A university workshop builds its own teaching equipment and lends it to physics and materials courses. It needs a soft inchworm crawling robot with a track to run on. The lecturer wants to show a soft body that is its own actuator: electric heat bends it, cooling bends it back, and it visibly gets somewhere. Students watch it from close by on a level bench, in still room air at about 22 °C. It carries nothing and only has to travel one way.

The workshop makes 20 sets a year at the bench, with small batches and no budget for tooling. Material, bought parts and labour should stay under €120 a set. Anything cast must fit its 60 mm round dishes. Robots will be handled and sometimes damaged, so a new one must go on the same track without tools.

Each lecture room has a timed constant-current supply, limited to 12 V. Its outlet takes a keyed two-pole plug with 2 mm pitch. Lecturers forget to switch things off, so power left on must neither damage the set nor short the supply. When the power goes off, the robot must keep the steps it has completed.

| Need | Target or limit |
|---|---|
| Rated heating power | 1 W, nominally 7.4 V |
| Supply voltage | 12 V at most |
| Visible step | at least 5 mm |
| Time for one step | 2 min at most |
| Travel in one run | at least 50 mm |
| Storage tray, track with its plug | 170 x 25 mm |
| Casting dish | 60 mm diameter |
| Power off | no completed step lost |
| Power left on | no damage, no short |
| Cost of a set | under €120 |
| Volume | 20 sets a year |

**Design reasoning**

**How little force there is**

A soft body that 1 W can heat and still air can cool within two minutes has to be very light. I aim at about 0.33 g, which is 3.2 mN of weight, or 0.8 mN on each of four feet. At a friction coefficient of 0.5 a plain surface gives each end only 0.8 mN of grip. That figure governs the rest.

It rules out a battery on board, since a cell that can deliver 1 W weighs more than the robot. It also speaks against trailing leads: two 100 mm lengths of 0.9 mm hook-up wire weigh about 0.3 g, as much as the robot itself. The current therefore comes up through the feet, from two copper lanes on the track.

**Turning a bend into travel**

An arch that opens and closes on a plain surface only flexes on the spot, so one direction has to be harder than the other. Directional feet on a flat lane would depend on friction alone. I put the asymmetry in the track, as teeth with 7° ramps and 42° faces.

The front runners have an outer radius of 2.3 mm, so they meet a tooth on its rounded crest, where the slope is about 38°. With a friction angle of 27° a runner holds tan(38° + 27°) = 2.1 times its load. Dragging a foot up a ramp takes tan(7° + 27°) = 0.67. That is a ratio of about three.

The pitch is 7 mm. With the bend spread along the arch I estimate the stroke at 9 to 10 mm, still to be tested; a single hinge at the crown would give 12.5 mm. A 10 mm pitch would leave nothing over, and 7 mm meets the 5 mm step with some slip to spare.

**A laminate that opens when it warms**

The body is 0.5 mm of silicone under a 0.03 mm heater film, a conductive paper made of carbon nanotubes. Silicone expands by about 360 millionths per kelvin and the film by almost nothing. With the film on the convex side, heat flattens the arch.

The curvature changes by about 0.001 per mm and kelvin. Over 30 mm of free body and a rise of 70 K that is 2.1 rad unloaded. The bending stiffness is 0.85 N mm², so the hot torque is 0.85 x 0.001 x 70 = 0.06 N mm.

Silicone 1 mm thick would bend about half as far per kelvin and take twice as long to warm. At 0.5 mm I estimate a time constant of 16 s. A cycle of 35 s on and 60 s off then reaches about 70 K and cools almost fully.

**The cold half of the cycle**

Cooling is the harder half. The arch must drag the pawls up a ramp and lift its own middle. Drag takes 1.6 mN x 0.67 x 16 mm = 0.017 N mm. Lifting adds about 0.011, which makes 0.03 in all.

Cured flat at 80 °C, the laminate curls by 58 K x 0.001 x 30 mm = 1.7 rad, or 100°. That is just the 101° at which the arch stands, so no torque would be left. I therefore set it hot on a former, using its own film as the heater, until it curls 75° tighter. That gives 1.31 rad x 0.85 / 30 = 0.04 N mm. How much of the former's bend stays in has to be found by trial.

**Both poles at the rear**

A plain strip would need one pole at each end, so each end could stand on only one lane. I cut the body as a U instead, 10 mm wide with a 1 mm slit that stops 8 mm from the front. Current runs up one limb and back down the other, and both poles sit at the rear.

The path is about twelve squares long, estimated at 55 ohms. At 1 W that is 7.4 V and 0.135 A. Cast films vary, so each body is measured and gets its own current, from 0.149 A at 45 ohms to 0.124 A at 65. With 12 V available, 30 ohms of tarnish under the feet leave the heat unchanged.

The flat blank is about 38.5 x 10 mm. Four fit in one 60 mm dish, which helps the cost.

**Feet that must not short the track**

Each rear limb ends in a folded clamp of 0.05 mm copper foil over carbon ink. A 0.5 mm copper wire pawl is soldered on it. Foil of 0.3 mm would add about 0.35 g over the two clamps and the front wrap, doubling the robot's weight.

The front skids are 0.4 mm tinned copper wire, turned up like sledge runners. They also stand on opposite lanes, so a plain metal joint between them would short the supply. Each has a shrunk sleeve, and an ear of the front wrap is rolled shut on it. A tape patch keeps the wrap off the film. Tape under the wrap and under the clamps touches the crests first if the arch goes flat. The tape under the clamps also holds them 1 mm apart.

The foil and wire pieces are cut, folded or bent by hand in simple jigs. At 20 sets a year no press tool would pay.

**A printed track with taped lanes**

A toothed track milled in metal would need its lanes insulated and would take up much of the budget. I print the base in polycarbonate, lying flat in fine layers with a wide brim against warping, and lay two 9.5 mm copper tapes on it. A 1 mm ridge, as high as the tape is thick, guides both tapes and separates the poles. Crests of 0.5 mm radius and roots of 0.3 mm let the tape follow the teeth.

Sixteen teeth make 112 mm. Less about 44 mm for the stretched robot, that leaves nine whole steps. The leads lie in a grooved rib, which takes their pull off the foil, and end in the two-pole plug.

**Building and replacing it**

- The silicone is poured on the dried film, cured, and cut together with it.
- Pawls are soldered to loose, gaping clamps, so the iron never comes near the laminate. The clamps are then closed on wet ink above and silicone adhesive below.
- The patch, front wrap and guard tape follow. The body is then set on its former, and the skids go on last.
- Leads are soldered to the tapes before these are rolled on, which keeps the heat off the base.
- The robot simply stands on the track. A damaged one is lifted off and another put down, and the supply is set to the new one's current.

**Check against the brief**

| Target | Verdict |
|---|---|
| 1 W, nominally 7.4 V | met at 55 ohms; other bodies get 1 W at their own current |
| 12 V at most | met: 8.1 V across a 65 ohm body, 11.8 V with 30 ohms of tarnish |
| Step of 5 mm | to be tested; one tooth is 7 mm |
| Step within 2 min | to be tested; the cycle is 95 s |
| Travel of 50 mm | to be tested; the track has room for 63 mm in whole teeth |
| Tray, 170 x 25 mm | met: 148 x 20 mm with the plug |
| 60 mm dish | met: the blank's diagonal is 40 mm |
| No completed step lost | to be tested; each foot has a steep face behind it to stop it sliding back |
| Left on, no damage or short | to be tested; the base stays firm well above the film's 102 °C, but a guard may make the film hotter |
| Under €120 | not costed; served by the printed base, bought tape, hand-bent metal and four blanks a dish |

The weakest point is the cold stroke, with 0.04 N mm against 0.03. Soft silicone on rough lanes could flex on the spot. Bare copper under less than 1 mN makes a poor contact, so lanes and pawls are wiped bright before each run.

Left on, the film levels off near 102 °C. Silicone stands that, but a finger shouldn't touch it. The arch then lies nearly flat, and its taped ends may rest on crests with the printed base beneath. PLA softens near 60 °C and could give way there. That is why the base is polycarbonate, which stays firm well above 102 °C but warps more easily in the printer.

Protection from the hot film is missed. Before release the live track needs a see-through guard that keeps fingers off the film and lifts off by hand, and the model doesn't have one. Its openings have to be worked out, too small for a finger but large enough to let the heat go, and so has its headroom over the moving arch. It adds to the cost, and by slowing the cooling it may push the film past 102 °C, so both the 95 s cycle and power left on have to be tested under it.

design.py (build123d, millimetres) builds the pieces and their assembly, and ends with product, the parts list, where each made piece names the folder of its shop programs. Its other words: bodies: what moves as one, the first standing still; joins: how the copies of a body hold; joints: a tree, each at 0 in the pose drawn; lifts_off: kept on by its weight, or free to be pulled out; flexible: thin and springy; followers: pushed along until they touch; cables: drawn only; order: each copy with the way it comes from, and how far; show: about six seconds of the product at work; set: formed after fitting; flexes: a piece that bends as the hinge; in_place: wound, tied or threaded where it sits; limbs: a latch, tab or flap that bends as part of its piece; yearly: how many are made in a year; spec: the ratings, loads, sizes and flows of such a product; turn: leaves its place by turning; drives: what moves each axis.

FILE: design.py
"""Soft inchworm crawler: an electrothermal arch that ratchets along a live sawtooth track, toward -x."""
from math import cos, degrees, radians, sin, sqrt, tan

from build123d import *


# Body: a U of silicone under a nanotube film, set to an arch. Its origin is the crown, between the two layers.
DISH_D = 60  # the laminate is cast as a disc
BODY_W = 10
SLIT_W = 1
BRIDGE = 8  # closed end of the U
SILICONE_T = 0.5
FILM_T = 0.03
BULGE = 0.2  # both layers are cut to one length; what the bend squeezes out of the silicone stands at its ends, inside the folds
CROWN_R = 9
FRONT, REAR = -1, 1
ARCS = {FRONT: [(CROWN_R, 33), (27, 21)], REAR: [(CROWN_R, 38), (50, 9)]}  # radius and angle, from the crown down
STRAIGHT = {FRONT: 4, REAR: 5.5}
OVERBEND = 75  # degrees: it stands warm and loaded here; cold and free it is curled so much tighter, which draws the pawls up
LIMB_W = (BODY_W - SLIT_W) / 2
LIMB_Y = (BODY_W + SLIT_W) / 4

# The laminate as a motor: moduli in MPa, temperatures in C, rises in K
SILICONE_E, FILM_E = 2, 2000
CURL = 0.001  # it loses so much curvature, per mm, with each kelvin
ROOM_C, CURE_C, SET_C = 22, 80, 130  # it is cured flat; then its own film heats it on a former, where it relaxes and cross-links further
KEPT = 0.35  # the share of the former's bend that stays in it
RATED_K, PEAK_K = 70, 80  # at the end of a pulse, and left on
WATTS, OHMS, OHMS_SPREAD = 1, 55, 10  # cast films differ, so each body is fed the current that gives it these watts
STRETCH = 1 / (1 / (SILICONE_E * SILICONE_T) + 1 / (FILM_E * FILM_T))
STIFFNESS = 2 * LIMB_W * (SILICONE_E * SILICONE_T**3 / 12 + FILM_E * FILM_T**3 / 12 + STRETCH * (SILICONE_T + FILM_T) ** 2 / 4)  # 0.85 N mm2

# Fittings: each has its origin at an end of the body, with x pointing off that end and z out of the film.
FOIL_T = 0.05
GAPE, ENTRY = 20, 15  # degrees: clamps and wrap are made with the lower leaf open, come on at a slant, and are closed on the body
CLAMP_LAP = 4
INK_T = 0.02
INK_BEAD_L, INK_BEAD_H = 1, 0.35
TAPE_T = 0.05
WRAP_LAP, WRAP_W = 3.4, 9
EAR_L, EAR_SET_BACK, EAR_ANGLE = 2.1, 0.3, 300
EAR_OPEN = 90  # an ear stands upright until its skid lies against it
SLEEVE_D, SLEEVE_OVERHANG = 0.7, 0.6  # it stands past the wrap, and past the wire's cut end
KINK_R = 2

SKID_D = 0.4
SKID_Y = WRAP_W / 2
SKID_LAP, SKID_OVERHANG, SKID_KINK, SKID_LEG = EAR_SET_BACK + EAR_L, 0.7, 20, 1.5
RUNNER_R, RUNNER_ANGLE, RUNNER_TIP = 2.1, 152, 1.7
SKID_BENDS = [(KINK_R, -SKID_KINK, SKID_LEG), (RUNNER_R, RUNNER_ANGLE, RUNNER_TIP)]  # radius, angle upward, straight
HOOK_R, HOOK_ANGLE, HOOK_L = 0.6, 90, 1  # the shank turns inward behind its ear and lies on the wrap, which sets its depth and roll
SKID_Z = FILM_T + TAPE_T + FOIL_T + SLEEVE_D / 2

PAWL_D = 0.5
PAWL_Y = 4.5
PAWL_LAP, PAWL_OVERHANG, PAWL_KINK, PAWL_LEG = CLAMP_LAP, 1, 11, 4.2
PAWL_BENDS = [(KINK_R, -PAWL_KINK, PAWL_LEG)]
FLAT_L, FLAT_W, FLAT_T, FLAT_RUN = 1, 1, 0.2, 0.6  # its end is hammered flat and lies flush with the clamp's corner, so that it can't roll
PAWL_Z = FILM_T + INK_T + FOIL_T + PAWL_D / 2

# Track: its origin is on the bench, under the root of the first tooth.
PITCH = 7
TEETH = 16
RAMP_ANGLE, FACE_ANGLE = 7, 42  # a foot holds backward with three times the drag of the other end
CREST_R, ROOT_R = 0.5, 0.3
TRACK_W = 20
BASE_T = 2
RAIL_T, RAIL_GAP = 0.1, 1
RAIL_TAIL, RAIL_END = 5, 3  # flat ends
TOOTH_H = PITCH / (1 / tan(radians(RAMP_ANGLE)) + 1 / tan(radians(FACE_ANGLE)))
FACE_RUN = TOOTH_H / tan(radians(FACE_ANGLE))
TOOTHED_L = TEETH * PITCH
RAIL_W = (TRACK_W - RAIL_GAP) / 2
RAIL_Y = (TRACK_W + RAIL_GAP) / 4
TRACK_X = -56.5  # the first root, seen from the crown

# Supply: two leads, bedded in a rib at the end of the base, end in a JST PHR-2 plug (keyed, 2 mm pitch)
LAND_L, CORNER_R = 14, 3
RIB_L, RIB_W, RIB_H, GROOVE_W, LEAD_IN = 6, 12, 1.5, 1.3, 0.3
LEAD_D, LEAD_Y, LEAD_OUT = 0.9, 3, 12
PLUG_L, PLUG_W, PLUG_H, FLANGE_L, FLANGE_W, FLANGE_H, KEY_W, KEY_H = 6.85, 4.7, 3.4, 1, 5.8, 4.5, 2.4, 0.5
POLE_PITCH, POLE_SIDE, POLE_DEPTH = 2, 0.8, 4
PLUG_X = -LAND_L - LEAD_OUT

# Stroke, positive when flatter: the bending that is spread along the arch stands as one angle at the crown
COLD, HOT = -OVERBEND, 85  # cold and free, and left on
PULSE, SEATED, DRAWN_IN = 40, 32, -22  # in a cycle: at the end of a short pulse, with all feet against steep faces, and cooled against the pawls' drag
PIVOT = Vector(0, 0, -SILICONE_T / 2)  # below the crown
TRAVEL = [-5 * PITCH, 4.5 * PITCH]  # back and ahead, with all feet on the teeth


def end_of(side):
    """The frame at that end of the body, seen from the crown."""
    x = z = slope = 0
    for radius, angle in ARCS[side]:
        x += radius * (sin(radians(slope + angle)) - sin(radians(slope)))
        z += radius * (cos(radians(slope + angle)) - cos(radians(slope)))
        slope += angle
    return Rot(Z=180 if side == FRONT else 0) * Pos(x, 0, z) * Rot(Y=slope) * Pos(X=STRAIGHT[side])


def arch_layer(bottom, top, bulge=0):
    """One layer of the laminate, between two heights at the crown."""
    flank_r = ARCS[FRONT][-1][0]
    up_the_flank = degrees((BRIDGE - STRAIGHT[FRONT]) / flank_r)
    slit_end = end_of(FRONT) * Pos(-STRAIGHT[FRONT], 0, -flank_r) * Rot(Y=-up_the_flank) * Pos(Z=flank_r)
    with BuildPart() as layer:
        with BuildSketch(Plane.XZ):
            with BuildLine():
                for side in (FRONT, REAR):
                    ends = []
                    for height in (bottom, top):
                        at, way = (0, height), (side, 0)
                        for radius, angle in ARCS[side]:
                            arc = JernArc(at, way, radius + height, -side * angle)
                            at, way = arc @ 1, arc % 1
                        ends.append(Line(at, at + way * STRAIGHT[side]) @ 1)
                    if bulge:
                        SagittaArc(*ends, -side * bulge)
                    else:
                        Line(*ends)
            make_face()
        extrude(amount=BODY_W / 2, both=True)
        # the slit parts the two limbs, so that the current runs up one and down the other
        with BuildSketch(Plane(slit_end)):
            with Locations((-DISH_D / 2, 0)):
                SlotOverall(DISH_D, SLIT_W)
        extrude(amount=DISH_D, both=True, mode=Mode.SUBTRACT)
    return layer.part


def make_silicone_layer():
    """The concave layer: it swells when it is heated, and opens the arch."""
    return arch_layer(-SILICONE_T, 0, BULGE)


def make_heater_film():
    """The convex layer: it carries the current and hardly expands."""
    return arch_layer(0, FILM_T)


def fold_section(lap, bottom, top, thickness, gape=0):
    """A foil folded round the body's end, with its inside between two heights, and its lower leaf open by gape."""
    radius = (top - bottom) / 2
    with BuildSketch(Plane.XZ) as fold:
        with BuildLine():
            leaves = []
            for out in (0, thickness):
                upper = Line((-lap, top + out), (0, top + out))
                nose = JernArc(upper @ 1, (1, 0), radius + out, gape - 180)
                lower = Line(nose @ 1, nose @ 1 + (nose % 1) * (lap + radians(gape) * (radius + thickness / 2)))
                leaves.append((upper @ 0, lower @ 1))
            for inside, outside in zip(*leaves):
                Line(inside, outside)
        make_face()
    return fold.sketch


CLAMP_FOLD = (CLAMP_LAP, -SILICONE_T, FILM_T + INK_T, FOIL_T)
PATCH_FOLD = (STRAIGHT[FRONT], -SILICONE_T, FILM_T, TAPE_T)
WRAP_FOLD = (WRAP_LAP, -SILICONE_T - TAPE_T, FILM_T + TAPE_T, FOIL_T)


def make_electrode_clamp(gape=0):
    with BuildPart() as clamp:
        extrude(fold_section(*CLAMP_FOLD, gape), amount=LIMB_W / 2, both=True)
    return clamp.part


def make_ink_fillet():
    """Carbon ink, brushed on a limb's end; the clamp is closed on it wet, and squeezes a bead out along its edge."""
    toe, crest = (-CLAMP_LAP - INK_BEAD_L, FILM_T), (-CLAMP_LAP, FILM_T + INK_BEAD_H)
    with BuildPart() as ink:
        with BuildSketch(Plane.XZ):
            with BuildLine():
                Polyline(toe, (0, FILM_T), (0, FILM_T + INK_T), (-CLAMP_LAP, FILM_T + INK_T), crest)
                TangentArc(crest, toe, tangent=(-1, 0))
            make_face()
        extrude(amount=LIMB_W / 2, both=True)
    return ink.part


def make_insulating_patch():
    """Tape round the closed end; it outreaches the wrap on all sides and keeps it off the film"""
    with BuildPart() as patch:
        extrude(fold_section(*PATCH_FOLD), amount=BODY_W / 2, both=True)
    return patch.part


def make_front_wrap(gape=0, curl=EAR_ANGLE):
    with BuildPart() as wrap:
        extrude(fold_section(*WRAP_FOLD, gape), amount=WRAP_W / 2, both=True)
        # an ear at each side curls over a skid's sleeve
        with BuildSketch(Plane.XZ.offset(-SKID_Y)):
            with Locations((-EAR_SET_BACK, SKID_Z - SLEEVE_D / 2)):
                Rectangle(EAR_L, FOIL_T, align=(Align.MAX, Align.MAX))
        ear = revolve(axis=Axis((0, SKID_Y, SKID_Z), (1, 0, 0)), revolution_arc=curl)
        if curl < EAR_ANGLE:
            ear += extrude(ear.faces().sort_by(Axis.Z)[-1], amount=radians(EAR_ANGLE - curl) * (SLEEVE_D + FOIL_T) / 2)
        mirror(ear, Plane.XZ)
    return wrap.part


def under_tape(lap, bottom, top, foil):
    """Tape across the body, under a folded foil and half way round its nose."""
    with BuildPart() as tape:
        extrude(fold_section(lap, bottom - foil, top + foil, TAPE_T), amount=BODY_W / 2, both=True)
        split(bisect_by=Plane.XY.offset((bottom + top) / 2), keep=Keep.BOTTOM)
    return tape.part


def make_guard_tape():
    """Lands on the crests before the wrap's copper can join the two rails"""
    return under_tape(*WRAP_FOLD)


def make_tie_tape():
    """One band under both clamps: it holds the two poles a slit's width apart, and off the rails."""
    return under_tape(*CLAMP_FOLD)


def hook_path(length):
    """A skid's shank, back from the ear's inner end, as it turns toward +y."""
    with BuildLine() as hook:
        bend = JernArc((-SKID_LAP, 0), (-1, 0), HOOK_R, -HOOK_ANGLE)
        Line(bend @ 1, bend @ 1 + (bend % 1) * length)
    return hook.wire()


def foot_path(start, overhang, bends):
    """A foot: its shank along x, then each bend and the straight after it."""
    with BuildLine() as path:
        run = Line((start, 0), (overhang, 0))
        for radius, angle, straight in bends:
            arc = JernArc(run @ 1, run % 1, radius, angle)
            run = Line(arc @ 1, arc @ 1 + (arc % 1) * straight)
    return Plane.XZ * path.wire()


def make_skid_sleeve():
    """Shrunk on a skid's shank: keeps the two skids, which stand on opposite rails, from shorting through the wrap"""
    with BuildPart() as sleeve:
        for path in (hook_path(HOOK_L + SLEEVE_OVERHANG), foot_path(-SKID_LAP, SLEEVE_OVERHANG, [])):
            with BuildSketch(Plane.YZ.offset(-SKID_LAP)):
                Circle(SLEEVE_D / 2)
                Circle(SKID_D / 2, mode=Mode.SUBTRACT)
            sweep(path=path)
    return sleeve.part


def make_front_skid():
    """Turned up like a sledge runner, to ride up the ramps."""
    with BuildPart() as skid:
        for path in (hook_path(HOOK_L), foot_path(-SKID_LAP, SKID_OVERHANG, SKID_BENDS)):
            with BuildSketch(Plane.YZ.offset(-SKID_LAP)):
                Circle(SKID_D / 2)
            sweep(path=path)
    return skid.part


def make_near_skid():
    """The other hand of the front skid."""
    with BuildPart() as skid:
        add(make_front_skid())
        mirror(about=Plane.XZ, mode=Mode.REPLACE)
    return skid.part


def make_rear_pawl():
    """Trails on its rail, takes the current from it, and catches the steep faces."""
    round_from = FLAT_L + FLAT_RUN - PAWL_LAP
    with BuildPart() as pawl:
        with BuildSketch(Plane.YZ.offset(round_from)) as wire:
            Circle(PAWL_D / 2)
        sweep(path=foot_path(round_from, PAWL_OVERHANG, PAWL_BENDS))
        with BuildSketch(Plane.YZ.offset(FLAT_L - PAWL_LAP)) as flat:
            with Locations((0, (FLAT_T - PAWL_D) / 2)):
                Rectangle(FLAT_W, FLAT_T)
        extrude(amount=-FLAT_L)
        loft([flat.sketch, wire.sketch])
    return pawl.part


def tooth_line(start):
    """The base's top edge from x = start on; the steep faces look toward -x, and one more backs the last ramp."""
    corners = [p for k in range(TEETH + 1) for p in ((k * PITCH, BASE_T), (k * PITCH + FACE_RUN, BASE_T + TOOTH_H))]
    with BuildLine() as line:
        Polyline((start, BASE_T), *corners, (TOOTHED_L + RAIL_END, BASE_T + TOOTH_H))
        fillet(line.vertices().group_by(Axis.Y)[-1].sort_by(Axis.X)[:-1], CREST_R)
        fillet(line.vertices().group_by(Axis.Y)[0].sort_by(Axis.X)[1:], ROOT_R)
    return line.wire()


def make_track_base():
    start, end = -LAND_L, TOOTHED_L + RAIL_END
    top_edge = tooth_line(start)
    from_left = (Align.MIN, Align.CENTER, Align.MIN)
    with BuildPart() as base:
        with BuildSketch(Plane.XZ) as section:
            with BuildLine():
                add(top_edge)
                Polyline((start, BASE_T), (start, 0), (end, 0), (end, BASE_T + TOOTH_H))
            make_face()
        extrude(amount=TRACK_W / 2, both=True)
        fillet(base.edges().filter_by(Axis.Z).group_by(Axis.X)[0], CORNER_R)
        # a ridge along the middle, as high as the rails are thick: each is laid against it, and it keeps the poles apart
        extrude(Pos(Z=RAIL_T) * section.sketch, amount=RAIL_GAP / 2, both=True)
        # a rib with a groove for each lead takes their pull off the foil
        with Locations((start, 0, BASE_T)):
            Box(RIB_L, RIB_W, RIB_H, align=from_left)
            with GridLocations(0, 2 * LEAD_Y, 1, 2):
                Box(RIB_L, GROOVE_W, RIB_H, align=from_left, mode=Mode.SUBTRACT)
        chamfer(base.edges().filter_by(Axis.X).group_by(Axis.Z)[-1], LEAD_IN)
    return base.part


def make_rail():
    """One lane of copper tape, 3/8 inch off the roll, rubbed down on the teeth, with a flat tail for its lead."""
    underside = tooth_line(-RAIL_TAIL)
    with BuildPart() as rail:
        with BuildSketch(Plane.XZ):
            make_face(underside.offset_2d(RAIL_T, side=Side.LEFT, closed=True).edges())
        extrude(amount=RAIL_W / 2, both=True)
    return rail.part


def make_supply_plug():
    """The leads enter at x = 0, and it plugs in toward -x."""
    from_right = (Align.MAX, Align.CENTER, Align.MIN)
    with BuildPart() as plug:
        Box(PLUG_L, PLUG_W, PLUG_H, align=from_right)
        Box(FLANGE_L, FLANGE_W, FLANGE_H, align=from_right)
        Box(PLUG_L, KEY_W, PLUG_H + KEY_H, align=from_right)
        with BuildSketch(Plane.YZ.offset(-PLUG_L)):
            with Locations((0, PLUG_H / 2)), GridLocations(POLE_PITCH, 0, 2, 1):
                Rectangle(POLE_SIDE, POLE_SIDE)
        extrude(amount=POLE_DEPTH, mode=Mode.SUBTRACT)
    return plug.part


# The pawls stand on a ramp with the lower rim of their cut ends, which sets the height of the crown.
toe = (end_of(REAR) * Pos(PAWL_OVERHANG, 0, PAWL_Z - KINK_R) * Rot(Y=PAWL_KINK) * Pos(PAWL_LEG, 0, KINK_R - PAWL_D / 2)).position
runner = (end_of(FRONT) * Pos(SKID_OVERHANG, 0, SKID_Z - KINK_R) * Rot(Y=SKID_KINK) * Pos(SKID_LEG, 0, KINK_R + RUNNER_R)).position
TOE_TO_ROOT = (TRACK_X - toe.X) % PITCH
TOE_Z = BASE_T + RAIL_T / cos(radians(RAMP_ANGLE)) + TOE_TO_ROOT * tan(radians(RAMP_ANGLE))
crown, track = Pos(Z=TOE_Z - toe.Z), Pos(X=TRACK_X)
front, rear = crown * end_of(FRONT), crown * end_of(REAR)
SIDES = (-1, 1)  # near, far

if __name__ == "__main__":
    rail, clamp, ink, pawl = make_rail(), make_electrode_clamp(), make_ink_fillet(), make_rear_pawl()
    sleeve = make_skid_sleeve()
    assembly = Compound(children=[
        track * make_track_base(),  # Track base-1
        *[track * Pos(Y=side * RAIL_Y) * rail for side in SIDES],  # Rail
        track * Pos(X=PLUG_X) * make_supply_plug(),  # Supply plug-1
        crown * make_silicone_layer(),  # Silicone layer-1
        crown * make_heater_film(),  # Heater film-1
        *[rear * Pos(Y=side * LIMB_Y) * clamp for side in SIDES],  # Electrode clamp
        *[rear * Pos(Y=side * LIMB_Y) * ink for side in SIDES],  # Ink fillet
        *[rear * Pos(0, side * PAWL_Y, PAWL_Z) * pawl for side in SIDES],  # Rear pawl
        rear * make_tie_tape(),  # Tie tape-1
        front * make_insulating_patch(),  # Insulating patch-1
        front * make_front_wrap(),  # Front wrap-1
        front * make_guard_tape(),  # Guard tape-1
        front * Pos(0, -SKID_Y, SKID_Z) * sleeve,  # Skid sleeve-1
        front * Pos(0, -SKID_Y, SKID_Z) * make_front_skid(),  # Front skid-1
        front * Pos(0, SKID_Y, SKID_Z) * Rot(X=180) * sleeve,  # Skid sleeve-2
        front * Pos(0, SKID_Y, SKID_Z) * make_near_skid(),  # Near skid-1
    ])


def span(arch):
    """From the pawls' tips to the middle of the runners, with the arch opened so far."""
    return (toe - runner.rotate(Axis(PIVOT, (0, 1, 0)), arch)).length


def bent(arch):
    """The bonded layers bend as one."""
    return dict.fromkeys(("arch", "silicone bend", "film bend"), round(arch))


def gait(cycles):
    """Heating: the pawls slip back to a steep face, then the skids are pushed over a crest.
    Cooling: the skids slip back to a steep face, then the pawls are drawn over a crest. Each cycle gains one tooth."""
    stroke = span(SEATED) - span(DRAWN_IN)
    moves, arch, slip = [], 0, TOE_TO_ROOT
    for k in range(cycles):
        caught = k * PITCH - TOE_TO_ROOT
        moves += [
            {"move": {**bent(arch + (SEATED - DRAWN_IN) * slip / stroke), "crawl.slide": round(caught, 1)}, "seconds": 0.25},
            {"move": bent(PULSE), "seconds": 0.45},
            {"move": bent(SEATED), "seconds": 0.15},
            {"move": {**bent(DRAWN_IN), "crawl.slide": round(caught + stroke, 1)}, "seconds": 0.75},
        ]
        arch, slip = DRAWN_IN, stroke - PITCH
    return moves


def lead(side, colour):
    """Hook-up wire, AWG 28: crimped in the plug, bedded in its groove with hot-melt, and soldered to a rail's tail"""
    y, z = side * LEAD_Y, BASE_T + RAIL_T + LEAD_D / 2
    route = [(PLUG_X, side * POLE_PITCH / 2, PLUG_H / 2), (-LAND_L, y, z), (RIB_L - LAND_L, y, z), (-RAIL_TAIL / 2, y, z)]
    return {"d": LEAD_D, "finish": colour, "through": [["track", [TRACK_X + x, y, z], [1, 0, 0]] for x, y, z in route]}


def half_of(name, copy, side):
    """The half of a layer on that side of the crown, which bends with the arch."""
    corners = [[min(0, side * DISH_D), -BODY_W, -DISH_D], [max(0, side * DISH_D), BODY_W, 1]]
    return {"name": name, "of": copy, "box": corners, "at": list(crown.position + PIVOT), "axis": [0, -side, 0], "range": [COLD, HOT], "after": {"arch": COLD}}


def both(*names):
    return [f"{name}-{k}" for name in names for k in (1, 2)]


def aim(end, angle):
    """A direction at that end of the body: 0 is off the end, 90 out of the film."""
    return list(Plane(end * Rot(Y=-angle)).x_dir)


UP = [0, 0, 1]
SKIDS = {1: "Front skid-1", 2: "Near skid-1"}
TAPE = {"bought": "polyimide tape 10 x 0.05, silicone adhesive", "finish": "#c06c44 plastic"}

product = {
    "name": "Soft inchworm crawling robot",
    "yearly": 20,  # a laboratory demonstrator
    "pieces": {
        "Track base": {"folder": "track_base", "material": "PC", "finish": "#1c2480 plastic"},
        "Rail": {"bought": "copper foil tape 9.5 x 0.1, acrylic adhesive", "material": "copper", "finish": "copper", "grams": 0.8},
        "Supply plug": {"bought": "JST PHR-2 plug, 2 poles, 2 A", "material": "PA6", "finish": "white plastic", "grams": 0.1},
        # clear PDMS, mixed 10:1; it takes its dark look from the film
        "Silicone layer": {"folder": "silicone_layer", "material": "silicone", "finish": "#4f4a45 plastic"},
        "Heater film": {"folder": "heater_film", "material": "card", "finish": "#585552 plastic", "flexible": True},
        "Electrode clamp": {"folder": "electrode_clamp", "material": "copper", "finish": "copper", "set": True},
        "Ink fillet": {"bought": "conductive ink, carbon in resin", "material": "resin", "finish": "black plastic", "grams": 0.002},
        "Rear pawl": {"folder": "rear_pawl", "material": "copper", "finish": "copper"},
        "Tie tape": {**TAPE, "grams": 0.003},
        "Insulating patch": {**TAPE, "grams": 0.006},
        "Front wrap": {"folder": "front_wrap", "material": "copper", "finish": "copper", "set": True},
        "Guard tape": {**TAPE, "grams": 0.003},
        "Skid sleeve": {"bought": "heat-shrink sleeving 0.8 to 0.4, thin wall", "finish": "#c07a3c plastic", "grams": 0.002},
        "Front skid": {"folder": "front_skid", "material": "copper", "finish": "tin"},
        "Near skid": {"folder": "near_skid", "material": "copper", "finish": "tin"},
    },
    # both layers run from end to end and belong to both halves; each is listed with one, and its other half is a limb
    "bodies": {
        "track": ["Track base-1", "Supply plug-1", *both("Rail")],
        "rear": ["Silicone layer-1", "Tie tape-1", *both("Electrode clamp", "Ink fillet", "Rear pawl")],
        "front": ["Heater film-1", "Insulating patch-1", "Front wrap-1", "Guard tape-1", *both("Skid sleeve"), *SKIDS.values()],
    },
    "joins": [
        *[[copy, "Track base-1", "glue"] for copy in both("Rail")],  # the tape's own adhesive
        # no mould: the silicone is poured on the film in an open dish and cures into its pores
        ["Silicone layer-1", "Heater film-1", "overmould"],
        # each clamp is closed against a stop, and both its leaves are bonded: the lower by RTV silicone adhesive, the upper by the ink
        *[[copy, "Silicone layer-1", "glue"] for copy in both("Electrode clamp")],
        *[[f"Ink fillet-{k}", f"Electrode clamp-{k}", "glue"] for k in (1, 2)],  # it dries on the film as well
        *[[f"Rear pawl-{k}", f"Electrode clamp-{k}", "solder"] for k in (1, 2)],  # soft solder, on the loose clamp
        *[["Tie tape-1", copy, "glue"] for copy in both("Electrode clamp")],  # the tapes' own adhesive
        ["Insulating patch-1", "Heater film-1", "glue"],
        ["Guard tape-1", "Front wrap-1", "glue"],
        ["Front wrap-1", "Insulating patch-1", "glue"],  # plain foil, closed on a wet film of RTV silicone adhesive
        *[[f"Skid sleeve-{k}", other, "crimp"] for k in (1, 2) for other in (SKIDS[k], "Front wrap-1")],  # shrunk on the wire; the ear is rolled shut on both
    ],
    "joints": [
        # no guide and no end stops: the crawler stands free, slides on its pawls, rocks about their tips and lifts 0.7 over each crest
        {"name": "crawl", "type": "turn-slide", "on": "track", "moves": "rear", "at": [toe.X, 0, TOE_Z], "axis": [-1, 0, 0], "about": [0, 1, 0],
         "range": {"slide": TRAVEL, "turn": [-45, 45]}, "lifts_off": True},
        # no hinge: both layers flex, all along the arch
        {"name": "arch", "type": "hinge", "on": "rear", "moves": "front", "at": list(crown.position + PIVOT), "axis": [0, 1, 0], "range": [COLD, HOT], "flexes": "Heater film-1"},
    ],
    # these are no axes of their own: bonded to the other layer, each always turns with the arch
    "limbs": [half_of("silicone bend", "Silicone layer-1", FRONT), half_of("film bend", "Heater film-1", REAR)],
    "followers": [{"joint": "crawl.turn", "between": ["Near skid-1", "Rail-1"], "toward": -1}],  # its weight keeps the skids on the teeth
    # Heat gives 0.06 N mm at the end of a pulse. Cold, the set gives 0.04 where the pawls cross a crest; weight and drag ask for 0.03 at a friction of 0.5.
    # The motor is the laminate, and has no fixed and moving part: heat opens it, and its own set closes it
    "drives": [{"joint": "arch", "by": ["Silicone layer-1", "Heater film-1"], "speed": 2, "brake": False,
                "rated": round(STIFFNESS * CURL * RATED_K / 1000, 6), "peak": round(STIFFNESS * CURL * PEAK_K / 1000, 6)}],
    # Supply: one rail at a constant current, set for each body to give 1 W: 0.135 A and 7.4 V across a film of 55 ohms,
    #   from 0.149 A at 45 ohms to 0.124 A at 65; 12 V at most, 35 s on and 60 s off.
    #   So 30 ohms of tarnish under the pawls leave the heat as it is; rails and pawls are wiped bright before a run.
    #   Source, timer, fuse and stop switch stand apart on the bench, in series; without current the body cools and the teeth hold it.
    #   Left on, the film levels off at the peak rise, with the arch at the end of its range; only tape or silicone can come down on both rails.
    # Arch heater: plug pole 1, red lead, near rail, pawl, clamp and ink, near limb of the film, bridge,
    #   far limb, ink, clamp and pawl, far rail, black lead, plug pole 2.
    # The crawler has no board, brake, encoder or sensor.
    "cables": [lead(-1, "red plastic"), lead(1, "black plastic")],
    "order": [
        {"put": ["Track base-1"]},
        # each is rolled on along the ridge from its tail, tooth by tooth; its lead is soldered on first, so that the iron never comes near the plastic
        {"put": both("Rail"), "from": UP, "travel": 10},
        {"put": ["Supply plug-1"], "from": UP, "travel": 10},
        {"group": "crawler", "steps": [
            # the layers are joined flat in the dish and cut as one; the arch is set once the clamps can feed the film
            {"put": ["Heater film-1"]},
            {"put": ["Silicone layer-1"], "in_place": "poured"},
            {"put": both("Ink fillet"), "in_place": "poured"},
            # a gaping clamp touches nothing until the limb's end meets its fold; it is closed in a nest that has a groove for its pawl
            *[step for k in (1, 2) for step in (
                {"group": f"electrode {k}", "steps": [{"put": [f"Electrode clamp-{k}"]}, {"put": [f"Rear pawl-{k}"], "from": aim(rear, 90), "travel": 5}]},
                {"put": [f"@electrode {k}"], "from": aim(rear, ENTRY), "travel": 8})],
            {"put": ["Tie tape-1"], "from": aim(rear, -45), "travel": 4},
            {"put": ["Insulating patch-1"], "in_place": "wound"},  # laid on the film, and rolled round the end
            {"put": ["Front wrap-1"], "from": aim(front, ENTRY), "travel": 8},
            {"put": ["Guard tape-1"], "from": aim(front, -45), "travel": 4},
            # each sleeve is shrunk on its wire first; the skid is then laid against its upright ear, hook on the wrap
            *[step for k in (1, 2) for step in (
                {"group": f"skid {k}", "steps": [{"put": [SKIDS[k]]}, {"put": [f"Skid sleeve-{k}"], "in_place": "threaded"}]},
                {"put": [f"@skid {k}"], "from": aim(front, 90), "travel": 5})],
        ]},
        {"put": ["@crawler"], "from": UP, "travel": 20},
    ],
    "show": gait(4),
    "spec": {"grams": 7.4, "volts": round(sqrt(WATTS * OHMS), 1), "watts": WATTS, "hot": {"Heater film-1": ROOM_C + PEAK_K}},
}
